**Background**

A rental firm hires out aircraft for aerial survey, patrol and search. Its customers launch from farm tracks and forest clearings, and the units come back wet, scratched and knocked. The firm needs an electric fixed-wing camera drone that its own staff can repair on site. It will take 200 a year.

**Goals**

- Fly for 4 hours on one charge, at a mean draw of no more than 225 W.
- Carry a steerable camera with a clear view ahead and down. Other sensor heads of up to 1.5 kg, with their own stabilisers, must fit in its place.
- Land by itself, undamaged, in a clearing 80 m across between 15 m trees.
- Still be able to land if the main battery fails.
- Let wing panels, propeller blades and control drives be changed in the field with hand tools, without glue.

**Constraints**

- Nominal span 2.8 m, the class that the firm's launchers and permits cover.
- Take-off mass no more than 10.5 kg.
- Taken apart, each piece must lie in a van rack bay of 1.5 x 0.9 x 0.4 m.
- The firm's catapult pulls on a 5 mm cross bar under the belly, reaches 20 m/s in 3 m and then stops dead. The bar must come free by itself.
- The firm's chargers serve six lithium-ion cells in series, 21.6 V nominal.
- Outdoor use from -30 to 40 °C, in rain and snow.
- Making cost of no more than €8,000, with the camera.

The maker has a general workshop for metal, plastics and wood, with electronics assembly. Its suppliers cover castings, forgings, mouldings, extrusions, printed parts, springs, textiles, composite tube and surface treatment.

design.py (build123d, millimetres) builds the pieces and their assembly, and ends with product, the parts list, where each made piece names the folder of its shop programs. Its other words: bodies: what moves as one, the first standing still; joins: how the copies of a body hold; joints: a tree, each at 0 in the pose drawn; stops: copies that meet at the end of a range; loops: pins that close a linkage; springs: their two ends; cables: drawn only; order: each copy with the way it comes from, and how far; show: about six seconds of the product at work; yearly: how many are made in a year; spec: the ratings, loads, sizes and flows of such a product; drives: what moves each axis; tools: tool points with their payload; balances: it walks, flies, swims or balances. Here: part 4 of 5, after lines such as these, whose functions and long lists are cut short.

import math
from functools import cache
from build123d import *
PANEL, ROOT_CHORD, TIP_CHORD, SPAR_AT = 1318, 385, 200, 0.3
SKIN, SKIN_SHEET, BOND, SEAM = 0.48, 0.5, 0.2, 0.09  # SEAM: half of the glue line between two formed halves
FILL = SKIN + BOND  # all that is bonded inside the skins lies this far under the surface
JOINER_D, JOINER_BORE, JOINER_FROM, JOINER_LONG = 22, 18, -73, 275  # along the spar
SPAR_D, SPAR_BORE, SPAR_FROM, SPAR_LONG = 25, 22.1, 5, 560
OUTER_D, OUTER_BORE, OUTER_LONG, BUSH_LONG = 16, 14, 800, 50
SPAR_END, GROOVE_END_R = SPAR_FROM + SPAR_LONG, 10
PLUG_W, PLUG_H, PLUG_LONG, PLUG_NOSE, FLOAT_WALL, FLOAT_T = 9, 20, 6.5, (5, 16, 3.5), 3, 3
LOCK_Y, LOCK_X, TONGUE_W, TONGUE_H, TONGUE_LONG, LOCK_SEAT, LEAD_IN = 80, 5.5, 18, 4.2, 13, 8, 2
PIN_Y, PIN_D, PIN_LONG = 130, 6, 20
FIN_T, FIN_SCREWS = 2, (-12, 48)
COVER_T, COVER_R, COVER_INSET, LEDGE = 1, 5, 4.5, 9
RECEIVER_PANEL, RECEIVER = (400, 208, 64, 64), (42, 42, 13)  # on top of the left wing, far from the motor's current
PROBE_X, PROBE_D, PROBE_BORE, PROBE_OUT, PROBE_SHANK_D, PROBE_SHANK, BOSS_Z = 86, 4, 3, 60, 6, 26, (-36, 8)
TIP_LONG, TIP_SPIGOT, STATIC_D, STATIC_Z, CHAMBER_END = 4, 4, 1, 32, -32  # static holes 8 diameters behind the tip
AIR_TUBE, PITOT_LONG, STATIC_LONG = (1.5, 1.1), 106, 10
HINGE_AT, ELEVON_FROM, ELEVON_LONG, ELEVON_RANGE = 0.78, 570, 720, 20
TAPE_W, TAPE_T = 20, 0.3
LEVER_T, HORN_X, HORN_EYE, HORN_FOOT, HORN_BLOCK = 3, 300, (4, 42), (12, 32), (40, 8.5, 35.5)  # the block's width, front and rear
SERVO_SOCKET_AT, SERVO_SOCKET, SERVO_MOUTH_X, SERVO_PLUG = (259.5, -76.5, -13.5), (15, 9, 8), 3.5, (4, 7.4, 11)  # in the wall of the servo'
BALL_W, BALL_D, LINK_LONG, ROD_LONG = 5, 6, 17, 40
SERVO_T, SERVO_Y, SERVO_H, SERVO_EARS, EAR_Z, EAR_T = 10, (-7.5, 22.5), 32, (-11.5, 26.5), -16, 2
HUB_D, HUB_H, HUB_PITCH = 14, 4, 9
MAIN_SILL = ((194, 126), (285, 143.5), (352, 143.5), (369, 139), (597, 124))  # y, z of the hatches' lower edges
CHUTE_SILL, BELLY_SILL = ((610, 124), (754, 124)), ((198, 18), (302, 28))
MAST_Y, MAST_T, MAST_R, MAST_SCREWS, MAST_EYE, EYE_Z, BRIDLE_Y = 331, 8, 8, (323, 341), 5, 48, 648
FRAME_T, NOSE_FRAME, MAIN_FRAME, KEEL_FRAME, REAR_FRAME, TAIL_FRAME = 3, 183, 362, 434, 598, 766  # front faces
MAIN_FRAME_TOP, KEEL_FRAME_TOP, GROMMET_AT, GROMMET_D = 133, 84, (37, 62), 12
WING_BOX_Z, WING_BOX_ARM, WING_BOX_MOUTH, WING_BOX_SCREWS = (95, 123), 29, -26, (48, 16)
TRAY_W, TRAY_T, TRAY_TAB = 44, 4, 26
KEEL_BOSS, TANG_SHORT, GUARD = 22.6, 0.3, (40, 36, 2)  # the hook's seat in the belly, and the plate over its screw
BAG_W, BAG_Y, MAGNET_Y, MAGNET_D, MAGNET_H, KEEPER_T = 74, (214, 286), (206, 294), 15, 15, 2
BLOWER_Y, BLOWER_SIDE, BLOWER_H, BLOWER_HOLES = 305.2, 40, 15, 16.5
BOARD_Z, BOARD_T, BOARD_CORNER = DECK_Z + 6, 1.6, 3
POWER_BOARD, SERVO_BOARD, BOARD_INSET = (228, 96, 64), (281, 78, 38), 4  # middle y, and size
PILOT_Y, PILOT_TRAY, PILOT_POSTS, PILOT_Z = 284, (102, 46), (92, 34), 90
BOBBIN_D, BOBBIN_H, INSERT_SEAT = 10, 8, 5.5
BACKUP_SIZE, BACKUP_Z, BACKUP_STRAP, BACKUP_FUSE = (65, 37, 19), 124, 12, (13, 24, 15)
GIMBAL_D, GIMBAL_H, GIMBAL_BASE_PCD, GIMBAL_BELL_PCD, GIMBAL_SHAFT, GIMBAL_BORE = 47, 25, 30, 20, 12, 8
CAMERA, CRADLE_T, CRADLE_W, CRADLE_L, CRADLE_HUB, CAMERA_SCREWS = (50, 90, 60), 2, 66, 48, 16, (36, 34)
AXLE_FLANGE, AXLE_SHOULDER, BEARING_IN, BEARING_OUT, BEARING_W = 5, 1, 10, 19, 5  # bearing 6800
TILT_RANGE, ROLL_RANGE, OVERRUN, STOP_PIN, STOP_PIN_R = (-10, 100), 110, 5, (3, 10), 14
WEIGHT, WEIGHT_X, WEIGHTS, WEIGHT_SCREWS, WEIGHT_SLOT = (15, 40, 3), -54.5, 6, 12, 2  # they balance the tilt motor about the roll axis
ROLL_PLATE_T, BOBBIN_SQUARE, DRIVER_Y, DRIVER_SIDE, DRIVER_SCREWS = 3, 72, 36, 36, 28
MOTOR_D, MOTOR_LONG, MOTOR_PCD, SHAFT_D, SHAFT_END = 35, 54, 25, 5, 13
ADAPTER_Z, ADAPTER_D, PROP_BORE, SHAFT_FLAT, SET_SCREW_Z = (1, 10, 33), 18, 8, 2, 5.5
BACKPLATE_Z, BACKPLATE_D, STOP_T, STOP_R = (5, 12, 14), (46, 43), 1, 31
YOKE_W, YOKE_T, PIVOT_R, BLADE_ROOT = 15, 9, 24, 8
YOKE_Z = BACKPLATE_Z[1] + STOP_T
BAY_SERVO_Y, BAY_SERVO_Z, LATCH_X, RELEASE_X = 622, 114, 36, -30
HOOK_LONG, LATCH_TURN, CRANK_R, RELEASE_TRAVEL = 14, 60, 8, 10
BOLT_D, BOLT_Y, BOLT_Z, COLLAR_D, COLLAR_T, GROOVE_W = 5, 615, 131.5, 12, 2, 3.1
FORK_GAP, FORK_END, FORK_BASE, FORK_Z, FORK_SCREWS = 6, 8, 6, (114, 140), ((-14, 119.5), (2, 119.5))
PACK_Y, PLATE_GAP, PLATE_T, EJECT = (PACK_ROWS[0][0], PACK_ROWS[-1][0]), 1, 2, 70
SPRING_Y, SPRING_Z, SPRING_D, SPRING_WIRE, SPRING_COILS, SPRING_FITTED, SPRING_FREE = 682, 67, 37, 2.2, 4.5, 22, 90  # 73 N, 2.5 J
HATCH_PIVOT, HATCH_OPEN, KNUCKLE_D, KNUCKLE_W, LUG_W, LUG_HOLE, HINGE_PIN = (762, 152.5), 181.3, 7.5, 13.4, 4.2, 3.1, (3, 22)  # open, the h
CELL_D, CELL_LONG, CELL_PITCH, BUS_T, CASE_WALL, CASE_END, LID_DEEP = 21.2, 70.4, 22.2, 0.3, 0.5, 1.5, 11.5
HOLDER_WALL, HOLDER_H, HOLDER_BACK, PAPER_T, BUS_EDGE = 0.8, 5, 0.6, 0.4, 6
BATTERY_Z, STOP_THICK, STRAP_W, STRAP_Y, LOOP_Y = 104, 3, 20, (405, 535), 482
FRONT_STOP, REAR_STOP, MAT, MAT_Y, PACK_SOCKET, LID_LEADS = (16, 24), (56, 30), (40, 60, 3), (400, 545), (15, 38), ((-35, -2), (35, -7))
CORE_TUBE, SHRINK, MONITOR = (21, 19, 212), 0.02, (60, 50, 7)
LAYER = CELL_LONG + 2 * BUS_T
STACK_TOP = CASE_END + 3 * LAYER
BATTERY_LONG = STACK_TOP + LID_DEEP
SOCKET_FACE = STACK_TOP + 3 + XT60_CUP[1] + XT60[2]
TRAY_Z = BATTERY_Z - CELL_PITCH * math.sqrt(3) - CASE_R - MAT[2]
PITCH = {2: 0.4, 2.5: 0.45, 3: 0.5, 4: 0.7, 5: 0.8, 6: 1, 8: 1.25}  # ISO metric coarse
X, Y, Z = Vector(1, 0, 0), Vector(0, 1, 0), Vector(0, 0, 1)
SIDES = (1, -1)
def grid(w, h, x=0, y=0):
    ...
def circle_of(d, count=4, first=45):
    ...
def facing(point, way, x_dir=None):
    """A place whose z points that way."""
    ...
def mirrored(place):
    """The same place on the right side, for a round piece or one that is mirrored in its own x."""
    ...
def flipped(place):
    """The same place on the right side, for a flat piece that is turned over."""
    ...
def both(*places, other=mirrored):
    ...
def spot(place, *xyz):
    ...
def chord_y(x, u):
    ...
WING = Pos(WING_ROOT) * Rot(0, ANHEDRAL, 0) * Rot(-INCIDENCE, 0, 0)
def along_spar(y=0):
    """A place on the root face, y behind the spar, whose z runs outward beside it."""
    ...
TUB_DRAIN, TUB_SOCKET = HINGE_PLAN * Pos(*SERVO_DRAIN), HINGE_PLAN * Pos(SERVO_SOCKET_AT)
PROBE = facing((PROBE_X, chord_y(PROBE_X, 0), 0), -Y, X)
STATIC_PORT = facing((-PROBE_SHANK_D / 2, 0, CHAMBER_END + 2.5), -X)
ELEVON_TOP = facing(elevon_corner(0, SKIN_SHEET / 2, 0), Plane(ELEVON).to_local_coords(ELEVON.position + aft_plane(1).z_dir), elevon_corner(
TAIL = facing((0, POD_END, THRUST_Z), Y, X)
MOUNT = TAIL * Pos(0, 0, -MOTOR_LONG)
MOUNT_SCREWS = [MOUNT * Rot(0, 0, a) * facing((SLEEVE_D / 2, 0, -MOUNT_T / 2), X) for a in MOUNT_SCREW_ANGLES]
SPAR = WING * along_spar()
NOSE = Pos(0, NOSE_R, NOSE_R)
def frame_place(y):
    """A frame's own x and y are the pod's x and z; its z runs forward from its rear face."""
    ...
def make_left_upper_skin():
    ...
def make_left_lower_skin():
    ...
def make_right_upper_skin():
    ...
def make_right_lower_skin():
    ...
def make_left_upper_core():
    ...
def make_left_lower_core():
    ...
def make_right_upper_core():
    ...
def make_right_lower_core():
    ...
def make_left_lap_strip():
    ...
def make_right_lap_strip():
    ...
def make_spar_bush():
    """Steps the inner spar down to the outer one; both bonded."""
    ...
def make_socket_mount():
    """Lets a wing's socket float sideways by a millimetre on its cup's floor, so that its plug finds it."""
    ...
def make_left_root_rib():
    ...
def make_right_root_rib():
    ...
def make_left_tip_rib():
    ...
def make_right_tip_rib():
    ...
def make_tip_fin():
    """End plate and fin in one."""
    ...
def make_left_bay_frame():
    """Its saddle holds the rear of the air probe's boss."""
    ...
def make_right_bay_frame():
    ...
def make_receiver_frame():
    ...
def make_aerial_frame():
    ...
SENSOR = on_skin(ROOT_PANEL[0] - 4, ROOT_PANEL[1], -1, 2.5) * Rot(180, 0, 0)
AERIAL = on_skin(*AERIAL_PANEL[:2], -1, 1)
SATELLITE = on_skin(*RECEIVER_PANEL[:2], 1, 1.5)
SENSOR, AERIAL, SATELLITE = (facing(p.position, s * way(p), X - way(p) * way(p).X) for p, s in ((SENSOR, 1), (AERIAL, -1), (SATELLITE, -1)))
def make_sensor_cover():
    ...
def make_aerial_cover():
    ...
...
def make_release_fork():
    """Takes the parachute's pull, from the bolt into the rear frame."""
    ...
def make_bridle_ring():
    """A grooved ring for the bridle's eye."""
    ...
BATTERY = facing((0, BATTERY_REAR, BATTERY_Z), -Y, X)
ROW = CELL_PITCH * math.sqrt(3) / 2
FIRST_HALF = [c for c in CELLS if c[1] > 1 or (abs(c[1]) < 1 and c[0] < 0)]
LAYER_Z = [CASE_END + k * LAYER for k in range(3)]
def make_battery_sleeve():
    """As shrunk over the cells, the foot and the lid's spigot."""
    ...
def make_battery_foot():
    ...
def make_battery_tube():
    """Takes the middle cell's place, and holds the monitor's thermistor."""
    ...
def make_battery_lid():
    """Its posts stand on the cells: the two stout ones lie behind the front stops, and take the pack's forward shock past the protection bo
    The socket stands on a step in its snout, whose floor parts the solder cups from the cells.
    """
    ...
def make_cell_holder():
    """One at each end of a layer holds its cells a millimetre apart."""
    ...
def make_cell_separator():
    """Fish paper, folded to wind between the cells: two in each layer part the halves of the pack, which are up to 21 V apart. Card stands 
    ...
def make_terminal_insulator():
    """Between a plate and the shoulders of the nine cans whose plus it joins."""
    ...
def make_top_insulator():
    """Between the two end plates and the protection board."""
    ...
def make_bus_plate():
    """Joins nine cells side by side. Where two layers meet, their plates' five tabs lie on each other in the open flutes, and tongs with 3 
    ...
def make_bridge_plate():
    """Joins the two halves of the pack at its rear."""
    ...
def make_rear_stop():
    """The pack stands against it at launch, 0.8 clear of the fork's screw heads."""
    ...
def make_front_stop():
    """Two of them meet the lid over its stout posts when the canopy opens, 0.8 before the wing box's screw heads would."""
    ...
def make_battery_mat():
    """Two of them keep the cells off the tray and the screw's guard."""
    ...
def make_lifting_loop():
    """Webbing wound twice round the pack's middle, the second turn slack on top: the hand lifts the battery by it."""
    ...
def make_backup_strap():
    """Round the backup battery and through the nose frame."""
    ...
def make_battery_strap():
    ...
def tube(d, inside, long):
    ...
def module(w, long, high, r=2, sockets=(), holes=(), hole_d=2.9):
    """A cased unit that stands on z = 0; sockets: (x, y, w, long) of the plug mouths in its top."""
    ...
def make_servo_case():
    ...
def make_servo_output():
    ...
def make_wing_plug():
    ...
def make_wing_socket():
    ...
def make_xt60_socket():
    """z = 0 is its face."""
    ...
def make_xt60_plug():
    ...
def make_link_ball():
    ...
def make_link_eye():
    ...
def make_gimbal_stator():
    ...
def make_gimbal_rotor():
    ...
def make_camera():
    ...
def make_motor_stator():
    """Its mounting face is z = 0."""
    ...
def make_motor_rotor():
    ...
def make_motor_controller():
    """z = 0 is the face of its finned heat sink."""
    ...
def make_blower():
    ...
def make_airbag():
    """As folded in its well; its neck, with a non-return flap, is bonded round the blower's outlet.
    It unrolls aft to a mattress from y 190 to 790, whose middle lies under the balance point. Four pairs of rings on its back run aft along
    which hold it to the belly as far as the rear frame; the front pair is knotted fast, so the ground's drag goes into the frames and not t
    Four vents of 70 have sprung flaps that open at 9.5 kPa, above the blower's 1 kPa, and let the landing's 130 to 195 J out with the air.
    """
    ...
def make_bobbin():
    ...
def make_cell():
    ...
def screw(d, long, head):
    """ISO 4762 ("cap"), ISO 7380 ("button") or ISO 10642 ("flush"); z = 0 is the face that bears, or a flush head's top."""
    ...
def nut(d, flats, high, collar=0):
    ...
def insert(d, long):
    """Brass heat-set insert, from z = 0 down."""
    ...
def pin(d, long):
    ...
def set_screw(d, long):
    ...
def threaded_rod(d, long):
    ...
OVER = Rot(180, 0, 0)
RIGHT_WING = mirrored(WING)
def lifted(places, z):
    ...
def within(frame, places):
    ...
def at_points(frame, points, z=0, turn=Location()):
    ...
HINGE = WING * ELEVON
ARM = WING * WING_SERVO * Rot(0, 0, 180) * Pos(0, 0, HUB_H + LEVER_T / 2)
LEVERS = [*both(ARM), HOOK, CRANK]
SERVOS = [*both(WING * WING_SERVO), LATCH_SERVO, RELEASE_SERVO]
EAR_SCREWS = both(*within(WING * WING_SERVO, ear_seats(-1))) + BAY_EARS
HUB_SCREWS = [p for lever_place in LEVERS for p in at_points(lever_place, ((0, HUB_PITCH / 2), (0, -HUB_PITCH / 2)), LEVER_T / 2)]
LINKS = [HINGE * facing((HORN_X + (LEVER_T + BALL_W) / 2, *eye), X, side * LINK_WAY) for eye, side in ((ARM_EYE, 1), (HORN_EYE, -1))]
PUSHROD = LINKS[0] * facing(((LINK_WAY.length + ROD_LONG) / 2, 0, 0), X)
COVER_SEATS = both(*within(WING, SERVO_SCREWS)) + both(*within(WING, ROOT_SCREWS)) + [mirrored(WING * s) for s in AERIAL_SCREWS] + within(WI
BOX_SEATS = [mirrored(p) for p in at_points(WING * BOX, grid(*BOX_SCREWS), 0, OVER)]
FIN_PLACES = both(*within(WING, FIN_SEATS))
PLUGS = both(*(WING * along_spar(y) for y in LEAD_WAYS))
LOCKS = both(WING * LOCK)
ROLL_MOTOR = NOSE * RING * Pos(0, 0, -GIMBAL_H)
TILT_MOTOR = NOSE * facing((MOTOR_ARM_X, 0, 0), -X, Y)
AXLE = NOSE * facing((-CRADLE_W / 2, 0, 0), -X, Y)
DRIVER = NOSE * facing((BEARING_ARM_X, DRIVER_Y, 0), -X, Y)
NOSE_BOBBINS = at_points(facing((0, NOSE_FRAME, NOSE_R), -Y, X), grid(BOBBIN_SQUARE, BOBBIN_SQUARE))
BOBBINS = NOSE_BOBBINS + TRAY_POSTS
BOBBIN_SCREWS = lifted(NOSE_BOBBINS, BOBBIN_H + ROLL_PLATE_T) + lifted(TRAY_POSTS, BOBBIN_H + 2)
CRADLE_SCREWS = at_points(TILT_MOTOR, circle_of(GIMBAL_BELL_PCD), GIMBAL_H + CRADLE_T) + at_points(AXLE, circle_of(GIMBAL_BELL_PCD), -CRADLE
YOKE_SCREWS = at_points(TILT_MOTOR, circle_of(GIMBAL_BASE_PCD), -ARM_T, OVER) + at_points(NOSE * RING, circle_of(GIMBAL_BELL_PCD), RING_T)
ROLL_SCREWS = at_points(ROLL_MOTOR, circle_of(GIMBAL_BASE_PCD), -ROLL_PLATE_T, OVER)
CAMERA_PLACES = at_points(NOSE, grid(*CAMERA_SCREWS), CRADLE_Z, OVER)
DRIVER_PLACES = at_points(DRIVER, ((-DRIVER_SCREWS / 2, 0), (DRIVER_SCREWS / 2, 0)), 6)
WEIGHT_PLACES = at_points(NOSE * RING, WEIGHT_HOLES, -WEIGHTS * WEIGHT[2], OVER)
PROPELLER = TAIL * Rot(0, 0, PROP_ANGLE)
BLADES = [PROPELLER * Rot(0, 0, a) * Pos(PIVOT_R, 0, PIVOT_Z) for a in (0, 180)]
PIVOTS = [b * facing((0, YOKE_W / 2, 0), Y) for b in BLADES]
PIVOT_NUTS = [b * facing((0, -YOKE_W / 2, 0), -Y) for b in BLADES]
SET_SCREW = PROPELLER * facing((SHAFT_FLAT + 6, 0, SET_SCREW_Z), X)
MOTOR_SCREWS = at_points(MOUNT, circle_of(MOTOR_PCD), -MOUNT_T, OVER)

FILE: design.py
FORK_PLACES = [facing((x, REAR_FRAME, z), -Y) for x, z in FORK_SCREWS]
CELL_PLACES = [p for z in LAYER_Z for p in at_points(BATTERY, FIRST_HALF, z + BUS_T) + at_points(BATTERY * Rot(0, 0, 180), FIRST_HALF, z + BUS_T + CELL_LONG, OVER)]
HOLDER_PLACES = [BATTERY * place for z in LAYER_Z for place in (Pos(0, 0, z + BUS_T + HOLDER_BACK), Pos(0, 0, z + LAYER - BUS_T - HOLDER_BACK) * OVER)]
SEPARATOR_PLACES = [BATTERY * Rot(0, 0, a) * Pos(-1.25 * CELL_PITCH, -ROW / 2, z + LAYER / 2) * Rot(0, 0, -30) * Rot(-90, 0, 0) for z in LAYER_Z for a in (0, 180)]
BUS_PLACES = [BATTERY * Rot(0, 0, a) * Pos(0, 0, z + end) for z in LAYER_Z for end in (BUS_T / 2, LAYER - BUS_T / 2) for a in (0, 180)][2:]
PAPER_PLACES = [BATTERY * Rot(0, 0, a) * Pos(0, 0, z + end) for z in LAYER_Z for a, end in ((0, LAYER - BUS_T - PAPER_T / 2), (180, BUS_T + PAPER_T / 2))]
PACK_PLUG = BATTERY * Pos(*PACK_SOCKET, SOCKET_FACE)
TUB_PLUG = TUB_SOCKET * Pos(SERVO_MOUTH_X, 0, SERVO_SOCKET[2] / 2)
FUSE_HOLDER = BACKUP * Pos(-47, 13)
PILOT = Pos(0, PILOT_Y, PILOT_Z + BOBBIN_H + 2)
SMALL_INSERTS = lifted(COVER_SEATS, -FILL - 0.1) + BOX_SEATS + lifted(EAR_SCREWS, -EAR_T) + BOARD_POSTS + BLOWER_SCREWS + CONTROLLER_SCREWS
INSERTS = FIN_PLACES + TRAY_POSTS + lifted(HATCH_SEATS, -2)
MAST_PLACES = [Pos(0, y, WING_BOX_Z[0]) * OVER for y in MAST_SCREWS]
GROMMETS = [facing((x * GROMMET_AT[0], REAR_FRAME - 1.5, GROMMET_AT[1]), Y) for x in SIDES]
UNDER_LID = BATTERY * Pos(0, 0, BATTERY_LONG - CASE_END)


def copies(part, places):
    return [place * part for place in places]


if __name__ == "__main__":
    assembly = Compound(children=[
        Location() * make_left_shell(),  # Left shell-1
        Location() * make_right_shell(),  # Right shell-1
        frame_place(NOSE_FRAME) * make_nose_frame(),  # Nose frame-1
        frame_place(MAIN_FRAME) * make_main_frame(),  # Main frame-1
        frame_place(KEEL_FRAME) * make_keel_frame(),  # Keel frame-1
        frame_place(REAR_FRAME) * make_rear_frame(),  # Rear frame-1
        frame_place(TAIL_FRAME) * make_tail_frame(),  # Tail frame-1
        Location() * make_tail_liner(),  # Tail liner-1
        SLEEVE * make_tail_sleeve(),  # Tail sleeve-1
        WING_BOX * make_wing_box(),  # Wing box-1
        *copies(screw(4, 10, "button"), lifted(WING_BOX_SEATS, FRAME_T)),  # Wing box screw
        *copies(tube(JOINER_D, JOINER_BORE, JOINER_LONG), both(SPAR * Pos(0, 0, JOINER_FROM))),  # Joiner
        WING * FAIRING * make_left_root_fairing(),  # Left root fairing-1
        mirrored(WING * FAIRING) * make_right_root_fairing(),  # Right root fairing-1
        *copies(make_wing_socket(), lifted(PLUGS, -PLUG_LONG)),  # Wing socket
        *copies(make_socket_mount(), lifted(PLUGS, -1 - FLOAT_T / 2)),  # Socket mount
        TRAY * make_battery_tray(),  # Battery tray-1
        LAUNCH * make_launch_hook(),  # Launch hook-1
        TRAY * Pos(0, 0, TRAY_T) * screw(5, 16, "flush"),  # Hook screw-1
        TRAY * Pos(0, 0, TRAY_T + GUARD[2] / 2) * make_screw_guard(),  # Screw guard-1
        Location() * make_keel_block(),  # Keel block-1
        MAST * make_bridle_mast(),  # Bridle mast-1
        *copies(screw(4, 35, "cap"), MAST_PLACES),  # Mast screw
        *copies(tube(GROMMET_D - 0.04, GROMMET_D - 1.4, 6), GROMMETS),  # Frame sleeve
        Location() * make_roof_bridge(),  # Roof bridge-1
        Location() * make_front_hatch(),  # Front hatch-1
        Location() * hatch_seal(MAIN_SILL, *FRONT_BAY),  # Front seal-1
        Location() * make_battery_hatch(),  # Battery hatch-1
        Location() * hatch_seal(MAIN_SILL, *BATTERY_BAY),  # Battery seal-1
        *copies(screw(3, 8, "button"), HATCH_SEATS),  # Hatch screw
        WING * make_left_upper_skin(),  # Left upper skin-1
        WING * make_left_lower_skin(),  # Left lower skin-1
        WING * make_left_upper_core(),  # Left upper core-1
        WING * make_left_lower_core(),  # Left lower core-1
        WING * make_left_lap_strip(),  # Left lap strip-1
        WING * make_left_root_rib(),  # Left root rib-1
        WING * make_left_tip_rib(),  # Left tip rib-1
        WING * make_left_servo_frame(),  # Left servo frame-1
        WING * make_left_servo_cover(),  # Left servo cover-1
        WING * make_left_bay_frame(),  # Left bay frame-1
        WING * make_sensor_cover(),  # Sensor cover-1
        WING * SENSOR * module(24, 16, 9, 1, [(7, 0, 5, 9)]),  # Airspeed sensor-1
        WING * PROBE * make_probe_boss(),  # Probe boss-1
        WING * PROBE * make_air_probe(),  # Air probe-1
        WING * PROBE * Pos(0, 0, PROBE_OUT) * make_probe_tip(),  # Probe tip-1
        WING * PROBE * Pos(0, 0, PROBE_OUT + TIP_LONG - PITOT_LONG) * tube(*AIR_TUBE, PITOT_LONG),  # Pitot tube-1
        WING * PROBE * STATIC_PORT * Pos(0, 0, -1.5) * tube(*AIR_TUBE, STATIC_LONG),  # Static tube-1
        WING * make_receiver_frame(),  # Receiver frame-1
        WING * make_receiver_cover(),  # Receiver cover-1
        WING * SATELLITE * module(*RECEIVER, 20, [(-12, 0, 4, 10)]),  # Satellite receiver-1
        RIGHT_WING * make_right_upper_skin(),  # Right upper skin-1
        RIGHT_WING * make_right_lower_skin(),  # Right lower skin-1
        RIGHT_WING * make_right_upper_core(),  # Right upper core-1
        RIGHT_WING * make_right_lower_core(),  # Right lower core-1
        RIGHT_WING * make_right_lap_strip(),  # Right lap strip-1
        RIGHT_WING * make_right_root_rib(),  # Right root rib-1
        RIGHT_WING * make_right_tip_rib(),  # Right tip rib-1
        RIGHT_WING * make_right_servo_frame(),  # Right servo frame-1
        RIGHT_WING * make_right_servo_cover(),  # Right servo cover-1
        RIGHT_WING * make_right_bay_frame(),  # Right bay frame-1
        RIGHT_WING * make_aerial_frame(),  # Aerial frame-1
        RIGHT_WING * make_aerial_cover(),  # Aerial cover-1
        mirrored(WING * AERIAL) * module(78, 20, 2, 2, [(0, 0, 3, 3)]),  # Aerial-1
        RIGHT_WING * make_box_bracket(),  # Box bracket-1
        mirrored(WING * BOX) * make_underwing_box(),  # Underwing box-1
        mirrored(WING * BOX * Pos(0, 4) * OVER) * module(32, 38, 18, 2, [(0, 12, 12, 5)]),  # Video radio-1
        *copies(screw(2.5, 6, "cap"), lifted(BOX_SEATS, 2)),  # Box screw
        *copies(screw(2.5, 6, "button"), lifted(COVER_SEATS, COVER_T + 0.05)),  # Cover screw
        *copies(tube(SPAR_D, SPAR_BORE, SPAR_LONG), both(SPAR * Pos(0, 0, SPAR_FROM))),  # Inner spar
        *copies(make_spar_bush(), both(SPAR * Pos(0, 0, SPAR_END - BUSH_LONG))),  # Spar bush
        *copies(tube(OUTER_D, OUTER_BORE, OUTER_LONG), both(SPAR * Pos(0, 0, SPAR_END - BUSH_LONG))),  # Outer spar
        *copies(pin(PIN_D, PIN_LONG), both(WING * along_spar(PIN_Y) * Pos(0, 0, -PIN_LONG / 2))),  # Locating pin
        *copies(make_wing_plug(), PLUGS),  # Wing plug
        *copies(insert(4, 4), lifted(LOCKS, TONGUE_H / 2 - 0.1)),  # Lock insert
        *copies(screw(4, 10, "button"), lifted(LOCKS, LOCK_SEAT)),  # Wing lock screw
        *copies(make_tip_fin(), both(WING * facing((PANEL + FIN_T / 2, chord_y(PANEL, SPAR_AT), 0), X, Y), other=flipped)),  # Tip fin
        *copies(screw(3, 6, "button"), lifted(FIN_PLACES, FIN_T)),  # Fin screw
        HINGE * make_left_elevon_core(),  # Left elevon core-1
        mirrored(HINGE) * make_right_elevon_core(),  # Right elevon core-1
        *copies(make_elevon_lower_skin(), both(HINGE * Pos(0, 0, SKIN_SHEET / 2), other=flipped)),  # Elevon lower skin
        *copies(make_elevon_upper_skin(), both(HINGE * ELEVON_TOP, other=flipped)),  # Elevon upper skin
        *copies(make_hinge_tape(), both(HINGE * Pos(ELEVON_LONG / 2, 0, -TAPE_T / 2 - 0.02))),  # Hinge tape
        *copies(make_elevon_horn(), both(HINGE * facing((HORN_X, 0, 0), X, Y), other=flipped)),  # Elevon horn
        *copies(make_horn_block(), both(HINGE * Pos(HORN_X))),  # Horn block
        *copies(make_servo_case(), SERVOS),  # Servo case
        *copies(make_servo_output(), lifted(LEVERS, -HUB_H - LEVER_T / 2)),  # Servo output
        *copies(screw(2.5, 6, "button"), EAR_SCREWS),  # Servo screw
        *copies(module(*SERVO_SOCKET, 0.5, [(SERVO_MOUTH_X, 0, SERVO_PLUG[0] + 0.1, SERVO_PLUG[1] + 0.1)]), both(WING * TUB_SOCKET, other=lambda p: mirrored(p) * Rot(0, 0, 180))),  # Servo socket
        *copies(module(*SERVO_PLUG, 0.5), both(WING * TUB_PLUG)),  # Servo plug
        *copies(make_servo_arm(), both(ARM, other=flipped)),  # Servo arm
        *copies(screw(2, 6, "cap"), HUB_SCREWS),  # Hub screw, nylon patch
        *copies(make_link_ball(), both(*LINKS)),  # Link ball
        *copies(make_link_eye(), both(*LINKS, other=flipped)),  # Link eye
        *copies(screw(2.5, 8, "cap"), lifted(both(*LINKS), BALL_W / 2)),  # Link screw, nylon patch
        *copies(threaded_rod(2.5, ROD_LONG), both(PUSHROD)),  # Pushrod
        Location() * make_equipment_deck(),  # Equipment deck-1
        Pos(0, POWER_BOARD[0], BOARD_Z) * make_power_board(),  # Power board-1
        Pos(0, SERVO_BOARD[0], BOARD_Z) * make_servo_board(),  # Servo board-1
        *copies(screw(2.5, 6, "button"), lifted(BOARD_POSTS, BOARD_T)),  # Board screw
        RADIO * module(28, 50, 12, 2, [(0, -20, 12, 5)]),  # Telemetry radio-1
        BACKUP * module(*BACKUP_SIZE, 4),  # Backup battery-1
        facing(spot(BACKUP, 0, 0, (BACKUP_SIZE[2] - FRAME_T) / 2), X, Y) * make_backup_strap(),  # Backup strap-1
        FUSE_HOLDER * module(*BACKUP_FUSE),  # Backup fuse-1
        BACKUP_SWITCH * Pos(0, 0, -8) * module(16, 8.6, 8, 1, [(0, 0, 8, 3.5)]),  # Backup switch-1
        PILOT_RECEIVER * module(18, 28, 7, 1, [(0, -10, 9, 4)]),  # Pilot receiver-1
        *copies(make_bobbin(), BOBBINS),  # Bobbin
        *copies(screw(3, 6, "button"), BOBBIN_SCREWS),  # Bobbin screw
        *copies(nut(3, 5.5, 2.4, 1.6), [p * Pos(0, 0, -FRAME_T) * OVER for p in NOSE_BOBBINS]),  # Bobbin nut
        PILOT * Pos(0, 0, -2) * make_autopilot_tray(),  # Autopilot tray-1
        PILOT * module(54, 39, 17, 3, [(-20, y, 5, 10) for y in (-11, 11)] + [(20, y, 5, 10) for y in (-11, 11)] + [(0, -13, 20, 5)]),  # Autopilot-1
        NOSE_PLUG * Pos(0, 0, -PLUG_LONG) * make_wing_socket(),  # Nose socket-1
        NOSE_PLUG * make_wing_plug(),  # Nose plug-1
        ARMING * make_xt60_socket(),  # Arming socket-1
        ARMING * make_xt60_plug(),  # Arming plug-1
        BLOWER * make_blower(),  # Airbag blower-1
        *copies(screw(2.5, 20, "cap"), lifted(BLOWER_SCREWS, BLOWER_H)),  # Blower screw
        Location() * make_airbag(),  # Airbag-1
        Location() * make_airbag_cover(),  # Airbag cover-1
        *copies(pin(MAGNET_D, MAGNET_H), MAGNET_SEATS),  # Release magnet
        *copies(pin(MAGNET_D, KEEPER_T), lifted(MAGNET_SEATS, -KEEPER_T)),  # Keeper
        BATTERY * make_battery_sleeve(),  # Battery sleeve-1
        BATTERY * make_battery_foot(),  # Battery foot-1
        BATTERY * make_battery_tube(),  # Battery tube-1
        BATTERY * make_battery_lid(),  # Battery lid-1
        *copies(make_cell_holder(), HOLDER_PLACES),  # Cell holder
        *copies(make_cell_separator(), SEPARATOR_PLACES),  # Cell separator
        *copies(make_terminal_insulator(), PAPER_PLACES),  # Terminal insulator
        BATTERY * Pos(0, 0, STACK_TOP + PAPER_T / 2) * make_top_insulator(),  # Top insulator-1
        *copies(make_cell(), CELL_PLACES),  # Cell
        *copies(make_bus_plate(), BUS_PLACES),  # Bus plate
        BATTERY * Pos(0, 0, CASE_END + BUS_T / 2) * make_bridge_plate(),  # Bridge plate-1
        UNDER_LID * OVER * module(*MONITOR),  # Battery monitor-1
        PACK_PLUG * make_xt60_socket(),  # Battery socket-1
        PACK_PLUG * make_xt60_plug(),  # Battery plug-1
        facing((0, LOOP_Y, BATTERY_Z), -Y, X) * make_lifting_loop(),  # Lifting loop-1
        *copies(make_battery_strap(), [facing((0, y, BATTERY_Z), -Y, X) for y in STRAP_Y]),  # Battery strap
        facing((0, REAR_FRAME - STOP_THICK / 2, BAY_SERVO_Z + EAR_Z), Y, X) * make_rear_stop(),  # Rear stop-1
        *copies(make_front_stop(), [facing((side * 2 * CELL_PITCH, MAIN_FRAME + FRAME_T + STOP_THICK / 2, BATTERY_Z), Y, X) for side in SIDES]),  # Front stop
        *copies(make_battery_mat(), [Pos(0, y, TRAY_Z + MAT[2] / 2) for y in MAT_Y]),  # Battery mat
        NOSE * make_nose(),  # Nose-1
        NOSE * PANE * make_window(),  # Window-1
        NOSE * RING * make_nose_ring(),  # Nose ring-1
        NOSE * RING * OVER * make_nose_skirt(),  # Nose skirt-1
        *copies(make_balance_weight(), [NOSE * RING * Pos(WEIGHT_X, 0, -(k + 0.5) * WEIGHT[2]) for k in range(WEIGHTS)]),  # Balance weight
        *copies(screw(3, 25, "cap"), WEIGHT_PLACES),  # Weight screw
        *copies(screw(3, 8, "flush"), within(NOSE, NOSE_SCREWS)),  # Nose screw
        ROLL_MOTOR * Pos(0, 0, -ROLL_PLATE_T / 2) * make_roll_plate(),  # Roll plate-1
        *copies(make_gimbal_stator(), [ROLL_MOTOR, TILT_MOTOR]),  # Gimbal stator
        *copies(make_gimbal_rotor(), [ROLL_MOTOR, TILT_MOTOR]),  # Gimbal rotor
        *copies(screw(3, 8, "button"), ROLL_SCREWS),  # Roll screw
        NOSE * facing((MOTOR_ARM_X, 0, 0), X, Y) * make_motor_arm(),  # Motor arm-1
        NOSE * facing((BEARING_ARM_X, 0, 0), X, Y) * make_bearing_arm(),  # Bearing arm-1
        *copies(screw(3, 10, "button"), YOKE_SCREWS),  # Yoke screw
        *copies(screw(3, 12, "button"), within(NOSE, ARM_SEATS)),  # Arm screw
        AXLE * make_tilt_axle(),  # Tilt axle-1
        AXLE * Pos(-STOP_PIN_R, 0) * pin(*STOP_PIN),  # Tilt stop pin-1
        AXLE * Pos(0, 0, AXLE_FLANGE + AXLE_SHOULDER) * tube(12.9, BEARING_IN, BEARING_W),  # Bearing inner ring-1
        AXLE * Pos(0, 0, AXLE_FLANGE + AXLE_SHOULDER) * tube(BEARING_OUT, 13, BEARING_W),  # Bearing outer ring-1
        AXLE * Pos(0, 0, -CRADLE_T - 0.5) * tube(5.96, 5.2, 14),  # Tilt sleeve-1
        ROLL_MOTOR * tube(GIMBAL_BORE - 0.04, 7, 31.5),  # Roll sleeve-1
        NOSE * make_camera_cradle(),  # Camera cradle-1
        *copies(screw(3, 6, "button"), CRADLE_SCREWS),  # Cradle screw
        NOSE * make_camera(),  # Camera-1
        *copies(screw(2.5, 6, "button"), CAMERA_PLACES),  # Camera screw
        NOSE * Pos(0, 14, CAMERA[2] / 2) * module(18, 16, 4, 1, [(5, 0, 3, 8)]),  # Camera gyro-1
        DRIVER * module(DRIVER_SIDE, DRIVER_SIDE, 6, 3, [(0, 12, 14, 4), (0, -12, 14, 4)], ((-DRIVER_SCREWS / 2, 0), (DRIVER_SCREWS / 2, 0))),  # Gimbal driver-1
        *copies(screw(2.5, 10, "cap"), DRIVER_PLACES),  # Driver screw
        Location() * make_parachute_well(),  # Parachute well-1
        Pos(0, SPRING_Y, SPRING_Z) * make_ejector_spring(),  # Ejector spring-1
        Location() * make_ejector_plate(),  # Ejector plate-1
        Location() * make_parachute(),  # Parachute-1
        Location() * make_pilot_chute(),  # Pilot chute-1
        Location() * make_parachute_hatch(),  # Parachute hatch-1
        Location() * hatch_seal(CHUTE_SILL, *CHUTE_BAY),  # Parachute seal-1
        Location() * make_hatch_hinge(),  # Hatch hinge-1

        HATCH_HINGE * Pos(0, 0, -HINGE_PIN[1] / 2) * pin(*HINGE_PIN),  # Hinge pin-1
        HOOK * make_latch_hook(),  # Latch hook-1
        CRANK * make_release_crank(),  # Release crank-1
        CRANK * Pos(CRANK_R, 0, -LEVER_T / 2) * pin(3, 10),  # Crank pin-1
        BOLT * make_release_bolt(),  # Release bolt-1
        FORK * make_release_fork(),  # Release fork-1
        *copies(screw(4, 8, "button"), FORK_PLACES),  # Fork screw
        facing((0, BOLT_Y, BOLT_Z), X) * make_bridle_ring(),  # Bridle ring-1
        Location() * make_controller_cradle(),  # Controller cradle-1
        *copies(screw(3, 10, "button"), FOOT_SEATS),  # Foot screw
        CONTROLLER_AT * make_motor_controller(),  # Motor controller-1
        Location() * make_air_inlet(),  # Air inlet-1
        *copies(screw(2.5, 6, "button"), lifted(CONTROLLER_SCREWS, 1.5)),  # Controller screw
        MOUNT * make_motor_mount(),  # Motor mount-1
        *copies(screw(3, 6, "button"), MOUNT_SCREWS),  # Mount screw
        MOUNT * make_motor_stator(),  # Motor stator-1
        PROPELLER * Pos(0, 0, -MOTOR_LONG) * make_motor_rotor(),  # Motor rotor-1
        *copies(screw(3, 12, "button"), MOTOR_SCREWS),  # Motor screw, thread lock
        PROPELLER * make_propeller_adapter(),  # Propeller adapter-1
        SET_SCREW * set_screw(4, 6),  # Adapter screw, thread lock-1
        PROPELLER * make_backplate(),  # Backplate-1
        PROPELLER * Pos(0, 0, BACKPLATE_Z[1]) * make_stop_plate(),  # Stop plate-1
        PROPELLER * Pos(0, 0, PIVOT_Z) * make_propeller_yoke(),  # Propeller yoke-1
        *copies(make_blade(), BLADES),  # Propeller blade
        *copies(screw(3, 20, "cap"), PIVOTS),  # Pivot screw
        *copies(nut(3, 5.5, 2.4, 1.6), PIVOT_NUTS),  # Pivot nut
        PROPELLER * Pos(0, 0, YOKE_Z + YOKE_T) * tube(16, 8.4, 1.6),  # Propeller washer-1
        PROPELLER * Pos(0, 0, YOKE_Z + YOKE_T + 1.6) * nut(8, 13, 6.8, 2.4),  # Propeller nut-1
        PROPELLER * make_spinner(),  # Spinner-1
        PROPELLER * Pos(0, 0, ADAPTER_Z[2] + 3) * screw(3, 8, "cap"),  # Spinner screw, thread lock-1
        *copies(insert(2.5, 4), SMALL_INSERTS),  # Small insert
        *copies(insert(3, 6), INSERTS),  # Insert
    ])


# ======== The product

GREY, PALE, BLACK, BRIGHT = "#c4c6c8 paint", "#b9bcb0 paint", "black anodised aluminium", "aluminium"
ALUMINIUM, SHEET, LAMINATE, NYLON = "aluminium 6061-T6", "aluminium 5052-H32", "phenolic laminate", "white plastic"
HANDS = ((1, "Left"), (2, "Right"))


def made(material, finish, *names, **more):
    return {n: {"folder": n.lower().replace(" ", "_"), "material": material, "finish": finish, **more} for n in names}


def handed(*names):
    return [f"{hand} {n}" for n in names for _, hand in HANDS]


def standard(size, *names, finish="stainless steel"):
    return {n: {"bought": size, "finish": finish} for n in names}


def unit(name, sold_as, finish, grams, material="ABS", threads=(), **more):
    return {name: {"bought": sold_as, "finish": finish, "material": material, "grams": grams, **({"threads": list(threads)} if threads else {}), **more}}


def thread(d, start, end, male=False):
    return {"male": male, "d": d, "pitch": PITCH[d], "from": list(start), "to": list(end)}


def threads(d, points, z0, z1):
    return [thread(d, (x, y, z0), (x, y, z1)) for x, y in points]


SERVO = "thin digital servo 7.4 V, 0.3 N m running and 0.8 N m at stall, steel gearbox 300:1, ball bearing, magnetic encoder, sealed"
GIMBAL_MOTOR = "brushless gimbal motor 4108 12 V 0.1 N m, hollow shaft, two ball bearings, absolute magnetic encoder"
MOTOR = "brushless outrunner motor 3554, 450 rpm/V, 21.6 V 950 W, two ball bearings"
BALL_LINK = "ball link M2.5, steel ball in nylon eye"
SEALS = ("Front seal", "Battery seal", "Parachute seal")

pieces = {
    **made("ASA", GREY, *handed("shell", "upper skin", "lower skin"), "Elevon lower skin", "Elevon upper skin"),
    **made("foam", "#d8d6cc foam", *handed("upper core", "lower core", "elevon core")),  # rigid closed-cell foam of 50 kg/m3
    **made("foam", "black foam", "Battery mat", "Socket mount"),
    **made("card", "#4f6b58 paper", "Terminal insulator", "Top insulator", "Cell separator"),
    **made("fabric", "#c4c6c8 fabric", "Hinge tape", flexible=True),  # aramid
    **made("PC", "#2b2927 plastic", "Window"),
    **made("ASA", GREY, *handed("root fairing"), "Nose", "Front hatch", "Battery hatch"),
    **made("PBT-GF30", GREY, "Parachute hatch"),  # glass-filled, as the ejector spring loads it for as long as the canopy is packed
    **made("PC-ABS", NYLON, "Equipment deck", "Parachute well"),
    **made("PA6 V0", "black plastic", "Cell holder"),
    **made("PA12", GREY, *handed("servo cover"), "Receiver cover", "Roof bridge", "Hatch hinge", "Airbag cover", "Box bracket", "Spinner"),
    **made("PA12", PALE, "Sensor cover", "Aerial cover"),
    **made("PA12", "#1c1d20 paint", "Underwing box", "Air inlet"),
    **made("PA12", NYLON, *handed("root rib", "tip rib", "servo frame", "bay frame"), "Aerial frame", "Receiver frame", "Horn block", "Ejector plate", "Controller cradle", "Keel block", "Tail liner", "Nose skirt", "Battery lid"),
    **made(LAMINATE, "#33302c plastic", "Nose frame", "Main frame", "Keel frame", "Tail frame", "Battery tray", "Autopilot tray", "Battery foot", "Front stop", "Rear stop", "Screw guard"),
    **made(LAMINATE, GREY, "Tip fin"),
    **made(ALUMINIUM, BRIGHT, "Release fork", "Launch hook", "Tilt axle", "Elevon horn", "Servo arm", "Latch hook", "Release crank"),
    **made(ALUMINIUM, BLACK, "Wing box", "Spar bush", "Rear frame", "Bridle mast", "Nose ring", "Motor arm", "Bearing arm", "Roll plate", "Motor mount", "Tail sleeve", "Backplate", "Propeller yoke", "Probe boss"),
    **made("aluminium 7075-T6", BRIGHT, "Propeller adapter"),
    **made(SHEET, BLACK, "Camera cradle"),
    **made("stainless steel 303", "stainless steel", "Release bolt"),
    **made("stainless steel 304", "blackened steel", "Air probe"),
    **made("stainless steel 303", "blackened steel", "Probe tip"),
    **made("stainless steel 304", "stainless steel", "Ejector spring", "Balance weight", "Pitot tube", "Static tube"),
    **made("stainless spring steel 301", "stainless steel", "Stop plate"),
    **made("nickel silver", "nickel", "Bus plate", "Bridge plate"),
    **made("FR4", "green plastic", "Power board", "Servo board"),
    **unit("Joiner", "carbon tube 22 x 18, 275 long", "black plastic", 54, "carbon fibre"),
    **unit("Inner spar", "carbon tube 25 x 22, 560 long", "black plastic", 93, "carbon fibre"),  # a telescoping size: its bore is 22.1
    **unit("Outer spar", "carbon tube 16 x 14, 800 long", "black plastic", 58, "carbon fibre"),
    **{n: p for name in handed("lap strip") for n, p in unit(name, "glass tape 20 wide, laid in wet with epoxy", "#c9c39a plastic", 14, "FR4", flexible=True).items()},
    **unit("Propeller blade", "carbon folding propeller blade 12.5 x 9, root 8, pivot 3", "black plastic", 11, "carbon fibre"),
    **unit("Motor stator", MOTOR, "copper", 105, "steel", threads(3, circle_of(MOTOR_PCD), 0, 6)),
    **unit("Motor rotor", MOTOR, "blackened steel", 90, "steel"),
    **unit("Motor controller", "brushless motor controller 6S 60 A with brake, heat sink and a second 6 to 8 V input for its logic and gates", BLACK, 45, "aluminium"),
    **unit("Servo case", SERVO, "#a02820 paint", 26, "aluminium"),
    **unit("Servo output", SERVO, "steel", 3, "steel", threads(2, ((0, HUB_PITCH / 2), (0, -HUB_PITCH / 2)), HUB_H, 0.3)),
    **unit("Link ball", BALL_LINK, "steel", 0.5, "stainless steel"),
    **unit("Link eye", BALL_LINK, "black plastic", 0.4, "PA6", [thread(2.5, (LINK_LONG, 0, 0), (7, 0, 0))]),
    **unit("Gimbal stator", GIMBAL_MOTOR, "copper", 62, "aluminium", threads(3, circle_of(GIMBAL_BASE_PCD), 0, 6)),
    **unit("Gimbal rotor", GIMBAL_MOTOR, BLACK, 45, "aluminium", threads(3, circle_of(GIMBAL_BELL_PCD), GIMBAL_H, GIMBAL_H - 5)),
    **unit("Camera", "zoom block camera 12 V 4 W, picture 60 degrees wide at most", "dark grey paint", 255, "aluminium", threads(2.5, grid(*CAMERA_SCREWS), -CAMERA[2] / 2, 5 - CAMERA[2] / 2)),
    **unit("Camera gyro", "gimbal inertial sensor board", "blue plastic", 2, "FR4"),
    **unit("Gimbal driver", "two-axis brushless gimbal driver 12 V with encoder inputs", "blue plastic", 12, "FR4"),
    **unit("Autopilot", "autopilot 5 V 2.5 W with two inertial units and barometer", "dark grey plastic", 42),
    **unit("Satellite receiver", "GNSS receiver with compass 5 V and a latching 6-pole socket", "black plastic", 28),
    **unit("Telemetry radio", "telemetry radio 5 V 3 W", "#35507a paint", 24, "aluminium"),
    **unit("Pilot receiver", "radio control receiver 5 V", "black plastic", 5),
    **unit("Video radio", "video transmitter 12 V 5 W with built-in aerial", BRIGHT, 38, "aluminium"),
    **unit("Aerial", "flat dipole aerial for the telemetry radio, with an MMCX socket", "green plastic", 5, "FR4"),
    **unit("Airspeed sensor", "differential pressure sensor 5 V", "black plastic", 4),
    **unit("Wing plug", "blind-mate plug, 8 poles and one coaxial, keyed", "black plastic", 2.5, "PA6"),
    **unit("Wing socket", "blind-mate socket, 8 poles and one coaxial, keyed", "black plastic", 2.5, "PA6"),
    **unit("Servo socket", "sealed right-angle socket, 3 poles 3 A, keyed", "black plastic", 1.2, "PA6"),
    **unit("Servo plug", "latching plug, 3 poles 3 A, keyed", "black plastic", 0.5, "PA6"),
    **unit("Nose plug", "latching plug, 8 poles and one coaxial, keyed", "black plastic", 2.5, "PA6"),
    **unit("Nose socket", "latching socket, 8 poles and one coaxial, keyed", "black plastic", 2.5, "PA6"),
    **unit("Arming socket", "XT60 panel socket 60 A, potted, with a lip seal", "yellow plastic", 4, "PA6"),
    **unit("Arming plug", "XT60 loop plug 60 A", "red plastic", 5, "PA6"),
    **unit("Battery socket", "XT60 panel socket 60 A", "yellow plastic", 4, "PA6"),
    **unit("Battery plug", "XT60 cable plug 60 A", "yellow plastic", 4, "PA6"),
    **unit("Cell", "lithium-ion cell 21700, 3.6 V 5 Ah", "#4c8f6a plastic", 68.5, "steel"),
    **unit("Battery sleeve", "thin-wall heat-shrink sleeve 130/65, 225 long", "black plastic", 38, "HDPE"),  # cross-linked polyolefin
    **unit("Battery tube", "glass-fibre tube 21 x 19, 212 long", "#c9c39a plastic", 24, "FR4"),
    **unit("Battery monitor", "battery protection board 6S 100 A with balancer, thermistor and a soldered 100 A fuse", "green plastic", 28, "FR4"),
    **unit("Backup battery", "lithium iron phosphate battery 6.6 V 1.1 Ah 30 A with protection and thermistor", "#3c64b4 plastic", 85),
    **unit("Backup fuse", "mini blade fuse 10 A in a sealed in-line holder", "black plastic", 6, "PA6"),
    **unit("Backup strap", "hook and loop strap 12 wide", "orange fabric", 1, "fabric"),
    **unit("Backup switch", "sealed slide switch 10 A with sunken knob", "black plastic", 2, "PA6"),
    **unit("Release magnet", "permanent holding magnet 15 x 15, 20 N, let go by its coil at 6 V 2.5 W", "zinc steel", 16, "steel"),
    **unit("Keeper", "keeper disc 15 x 2 for a holding magnet", "zinc steel", 2.8, "steel"),
    **unit("Frame sleeve", "nylon cable sleeve 12 x 6", "white plastic", 0.2, "PA6"),
    **unit("Battery strap", "hook and loop strap 20 wide", "orange fabric", 5, "fabric"),
    **unit("Lifting loop", "polyester webbing strap 20 wide, sewn endless", "orange fabric", 4, "fabric"),
    **{n: p for name in SEALS for n, p in unit(name, "self-adhesive soft EPDM foam strip 4 x 3, 4 kPa at a third of squeeze", "black foam", 1.2, "foam").items()},
    **unit("Parachute", "parachute canopy 2.4 m with lines, packed in its bag", "orange fabric", 240, "fabric"),
    **unit("Pilot chute", "pilot chute 0.45 m with its line, folded", "white fabric", 15, "fabric"),
    **unit("Airbag", "landing airbag of coated nylon, 600 x 260 x 220 when filled, with four 70 mm vents whose sprung flaps open at 9.5 kPa, and eight guide rings, folded", "white fabric", 105, "fabric"),
    **unit("Airbag blower", "radial blower 7.4 V 9 W, 40 x 15", "black plastic", 24),
    **unit("Bridle ring", "low-friction rope ring 14 x 5", BLACK, 1.4, "aluminium"),
    **unit("Tilt sleeve", "nylon cable sleeve 6 x 14", "white plastic", 0.1, "PA6"),
    **unit("Roll sleeve", "nylon cable sleeve 8 x 32", "white plastic", 0.4, "PA6"),
    **unit("Bobbin", "rubber bobbin 10 x 8, M3 male and female", "black rubber", 2, "rubber", [thread(3, (0, 0, 0), (0, 0, -7), True), thread(3, (0, 0, BOBBIN_H), (0, 0, BOBBIN_H - 5))]),
    **standard("BEARING 6800", "Bearing inner ring", "Bearing outer ring"),
    **standard("ISO7380 M2.5x6", "Cover screw", "Servo screw", "Board screw", "Camera screw", "Controller screw"),
    **standard("ISO7380 M3x6", "Fin screw", "Bobbin screw", "Cradle screw", "Mount screw"),
    **standard("ISO7380 M3x8", "Hatch screw", "Roll screw"),
    **standard("ISO7380 M3x10", "Yoke screw", "Foot screw"),
    **standard("ISO7380 M3x12", "Arm screw", "Motor screw, thread lock"),
    **standard("ISO7380 M4x8", "Fork screw"),
    **standard("ISO7380 M4x10", "Wing box screw", "Wing lock screw"),
    **standard("ISO4762 M2x6", "Hub screw, nylon patch"),
    **standard("ISO4762 M2.5x6", "Box screw"),
    **standard("ISO4762 M2.5x8", "Link screw, nylon patch"),
    **standard("ISO4762 M2.5x10", "Driver screw"),
    **standard("ISO4762 M2.5x20", "Blower screw"),
    **standard("ISO4762 M3x8", "Spinner screw, thread lock"),
    **standard("ISO4762 M3x20", "Pivot screw"),
    **standard("ISO4762 M3x25", "Weight screw"),
    **standard("ISO4762 M4x35", "Mast screw"),
    **standard("ISO10642 M3x8", "Nose screw"),
    **standard("ISO10642 M5x16", "Hook screw"),
    **standard("ISO4026 M4x6", "Adapter screw, thread lock"),
    **standard("ISO10511 M3", "Bobbin nut", "Pivot nut"),
    **standard("ISO7040 M8", "Propeller nut"),
    **standard("ISO7089 M8", "Propeller washer"),
    **standard("ISO2338 6x20", "Locating pin"),
    **standard("ISO2338 3x10", "Crank pin", "Tilt stop pin"),
    **standard("ISO2338 3x22", "Hinge pin"),
    **standard("ROD M2.5x40", "Pushrod"),
    **standard("INSERT M2.5x4", "Small insert", finish="brass"),
    **standard("INSERT M3x6", "Insert", finish="brass"),
    **standard("INSERT M4x4", "Lock insert", finish="brass"),
}


def named(name, first=1, count=1):
    return [f"{name}-{first + k}" for k in range(count)]


def one(*names):
    return [n if n[-1].isdigit() or n[0] == "@" else f"{n}-1" for n in names]


def joined(how, host, *others):
    return [[*one(other, host), how] for other in others]


# Which piece holds which heat-set inserts: (first small insert, how many)
SEATED = {"Left servo frame": ((1, 4), (29, 2)), "Right servo frame": ((5, 4), (31, 2)), "Left bay frame": ((9, 4),), "Right bay frame": ((13, 4),), "Aerial frame": ((17, 4),),
          "Receiver frame": ((21, 4),), "Box bracket": ((25, 4),), "Parachute well": ((33, 4),), "Equipment deck": ((37, 10),), "Controller cradle": ((47, 2),)}
FRAMES = ("Nose frame", "Main frame", "Keel frame", "Rear frame", "Tail frame")
CELL_GROUPS = [named("Cell", 1 + 9 * k, 9) for k in range(6)]

bodies = {
    "frame": [],
    "nose": one("Nose", "Window", "Nose ring", "Nose skirt", "Gimbal rotor-1", "Gimbal stator-2", "Motor arm", "Bearing arm", "Bearing outer ring", "Gimbal driver", "Roll sleeve") + named("Nose screw", 1, 4) + named("Yoke screw", 1, 8) + named("Arm screw", 1, 4) + named("Driver screw", 1, 2)
    + named("Balance weight", 1, WEIGHTS) + named("Weight screw", 1, 2),
    "camera": one("Camera", "Camera cradle", "Camera gyro", "Gimbal rotor-2", "Tilt axle", "Tilt stop pin", "Tilt sleeve", "Bearing inner ring") + named("Cradle screw", 1, 8) + named("Camera screw", 1, 4),
    "propeller": one("Motor rotor", "Propeller adapter", "Adapter screw, thread lock", "Backplate", "Stop plate", "Propeller yoke", "Propeller washer", "Propeller nut", "Spinner", "Spinner screw, thread lock") + named("Pivot screw", 1, 2) + named("Pivot nut", 1, 2),
    "blade 1": ["Propeller blade-1"],
    "blade 2": ["Propeller blade-2"],
    "latch": one("Servo output-3", "Latch hook") + named("Hub screw, nylon patch", 5, 2),
    "crank": one("Servo output-4", "Release crank", "Crank pin") + named("Hub screw, nylon patch", 7, 2),
    "bolt": one("Release bolt"),
    "hatch": one("Parachute hatch", "Parachute seal"),
    "parachute": one("Parachute", "Pilot chute", "Ejector plate"),
}
joins = [
    *joined("glue", "Left shell", "Right shell"),
    *(j for shell in handed("shell") for j in joined("glue", shell, *FRAMES, "Parachute well", "Air inlet", "Tail liner", "Tail sleeve", "Roof bridge", "Hatch hinge", "Keel block")),
    *joined("glue", "Battery tray", "Main frame", "Keel frame", "Rear frame", "Keel block", "Screw guard"),
    *joined("glue", "Keel frame", "Keel block"),
    *joined("glue", "Rear frame", "Frame sleeve-1", "Frame sleeve-2"),
    *joined("glue", "Equipment deck", "Nose frame", "Main frame", "Airbag", "Release magnet-1", "Release magnet-2"),
    *joined("glue", "Equipment deck", "Telemetry radio", "Pilot receiver"),  # hook and loop pads
    *joined("tie", "Backup strap", "Backup battery", "Nose frame"),
    *joined("glue", "Parachute well", "Rear frame", "Air inlet"),
    *joined("glue", "Tail frame", "Tail liner"),
    *joined("glue", "Nose frame", "Backup fuse"),  # foam tape
    *joined("glue", "Airbag cover", "Airbag", "Keeper-1", "Keeper-2"),
    ["Release magnet-1", "Keeper-1", "magnet"], ["Release magnet-2", "Keeper-2", "magnet"],
    *joined("glue", "Main frame", *named("Front stop", 1, 2)),
    *joined("glue", "Rear frame", "Rear stop"),
    *joined("glue", "Battery tray", *named("Battery mat", 1, 2)),
    *joined("glue", "Autopilot tray", "Autopilot"),  # foam tape
    *joined("glue", "Roof bridge", "Arming socket", "Backup switch", "Bridle mast"),  # with sealant
    *(j for lid, seal in zip(("Front hatch", "Battery hatch", "Parachute hatch"), SEALS) for j in joined("glue", lid, seal)),
    *joined("glue", "Nose frame", "Nose socket"),
    *joined("glue", "Receiver cover", "Satellite receiver"),
    # Sprung contacts hold each plug, and a hand pulls it
    *(j for name in ("Arming", "Battery", "Nose") for j in joined("press", f"{name} socket", f"{name} plug")),
    *joined("glue", "Battery lid", "Battery monitor", "Battery socket"),
    *joined("press", "Battery sleeve", "Battery foot", "Battery lid", *named("Cell holder", 1, 6)),  # shrunk on
    *joined("glue", "Battery tube", "Battery foot", *named("Cell holder", 1, 6)),
    # Each layer is spot-welded by itself; once they are stacked, and before the sleeve goes on, the plates that meet are welded at their tabs
    *(j for k, group in enumerate(CELL_GROUPS) for plate in (f"Bus plate-{k // 2 * 4 + k % 2 + 1}", f"Bus plate-{k // 2 * 4 + k % 2 - 1}" if k > 1 else "Bridge plate") for j in joined("weld", plate, *group)),
    *(j for k in (1, 2, 5, 6) for j in joined("weld", f"Bus plate-{k}", f"Bus plate-{k + 2}")),
    *(j for k, group in enumerate(CELL_GROUPS) for ring in named("Cell holder", k // 2 * 2 + 1, 2) for j in joined("glue", ring, *group, f"Cell separator-{k + 1}")),
    *(j for k, group in enumerate(CELL_GROUPS, 1) for j in joined("glue", f"Terminal insulator-{k}", *group)),  # self-adhesive
    *joined("glue", "Top insulator", "Bus plate-9", "Bus plate-10"),
    *joined("tie", "Lifting loop", "Battery sleeve"),
    *(j for strap in named("Battery strap", 1, 2) for j in joined("tie", strap, "Battery sleeve", "Battery tray")),
    *joined("glue", "Nose", "Window"),
    *joined("glue", "Nose ring", "Nose skirt"),
    *joined("glue", "Camera", "Camera gyro"),
    *joined("glue", "Tilt axle", "Tilt sleeve"),
    *joined("press", "Tilt axle", "Tilt stop pin"),
    *joined("glue", "Gimbal rotor", "Roll sleeve"),
    *joined("glue", "Bearing arm", "Bearing outer ring"),  # retaining compound
    *joined("glue", "Sensor cover", "Airspeed sensor"),
    *joined("glue", "Aerial cover", "Aerial"),
    *joined("glue", "Box bracket", "Video radio"),
    *joined("glue", "Right lower skin", "Aerial frame"),
    *joined("glue", "Left upper skin", "Receiver frame"),
    *joined("glue", "Probe boss", "Air probe", "Pitot tube", "Static tube", "Left upper core", "Left lower core", "Left bay frame"),
    *joined("glue", "Probe tip", "Air probe", "Pitot tube"),
    *joined("glue", "Hatch hinge", "Hinge pin"),
    *joined("glue", "Ejector plate", "Parachute"),  # to its bag, which stays on the pilot chute's line
    *joined("rests", "Parachute", "Pilot chute"),
    *joined("glue", "Parachute well", "Ejector spring"),  # by its bottom coil, so that it isn't lost
    *joined("press", "Release crank", "Crank pin"),
    *(j for host, runs in SEATED.items() for run in runs for j in joined("press", host, *named("Small insert", *run))),  # all inserts are knurled and set hot
    *joined("press", "Equipment deck", *named("Insert", 5, 4)),
    *joined("press", "Roof bridge", *named("Insert", 9, 4)),
]
joints = [
    {"name": "propeller", "type": "hinge", "on": "frame", "moves": "propeller", "at": spot(TAIL, 0, 0, -MOTOR_LONG / 2), "axis": -Y},
    *({"name": f"blade fold {k}", "type": "hinge", "on": "propeller", "moves": f"blade {k}", "at": b.position, "axis": -Plane(b).y_dir, "range": [0, 90], "holds_by": "load"} for k, b in enumerate(BLADES, 1)),
    {"name": "camera roll", "type": "hinge", "on": "frame", "moves": "nose", "at": spot(ROLL_MOTOR, 0, 0, GIMBAL_H / 2), "axis": Y, "range": [-ROLL_RANGE, ROLL_RANGE]},
    {"name": "camera tilt", "type": "hinge", "on": "nose", "moves": "camera", "at": NOSE.position, "axis": X, "range": list(TILT_RANGE)},
    {"name": "parachute latch", "type": "hinge", "on": "frame", "moves": "latch", "at": HOOK.position, "axis": Z, "range": [0, LATCH_TURN]},
    {"name": "parachute hatch", "type": "hinge", "on": "frame", "moves": "hatch", "at": HATCH_HINGE.position, "axis": -X, "range": [0, HATCH_OPEN], "after": {"parachute latch": LATCH_TURN}, "holds_by": one("Latch hook", "Parachute hatch")},
    {"name": "parachute ejector", "type": "slide", "on": "frame", "moves": "parachute", "at": [0, SPRING_Y, HAT_Z], "axis": Z, "range": [0, EJECT], "after": {"parachute latch": LATCH_TURN, "parachute hatch": HATCH_OPEN}, "comes_out": True},
    {"name": "canopy release", "type": "slide", "on": "frame", "moves": "bolt", "at": [-10, BOLT_Y, BOLT_Z], "axis": -X, "range": [0, RELEASE_TRAVEL]},
    {"name": "release crank", "type": "hinge", "on": "frame", "moves": "crank", "at": CRANK.position, "axis": -Z},
]
loops = [{"between": ["bolt", "crank"], "type": "slot", "at": spot(CRANK, CRANK_R, 0, 7), "axis": Z, "along": Y}]
drives = [
    {"joint": "propeller", "by": one("Motor stator", "Motor rotor"), "rated": 0.7, "peak": 1.2, "speed": 48000, "brake": False},  # 33 and 57 A; the controller brakes it electrically, on the safe rail too
    {"joint": "camera roll", "by": ["Gimbal stator-1", "Gimbal rotor-1"], "rated": 0.1, "peak": 0.2, "speed": 90, "brake": False},
    {"joint": "camera tilt", "by": ["Gimbal stator-2", "Gimbal rotor-2"], "rated": 0.1, "peak": 0.2, "speed": 90, "brake": False},
    {"joint": "parachute latch", "by": ["Servo case-3", "Servo output-3"], "rated": 0.3, "peak": 0.8, "speed": 400, "brake": False},
    {"joint": "canopy release", "by": ["Servo case-4", "Servo output-4"], "rated": 37, "peak": 100, "speed": 50, "brake": False},  # 0.3 and 0.8 N m on a crank of 8
]
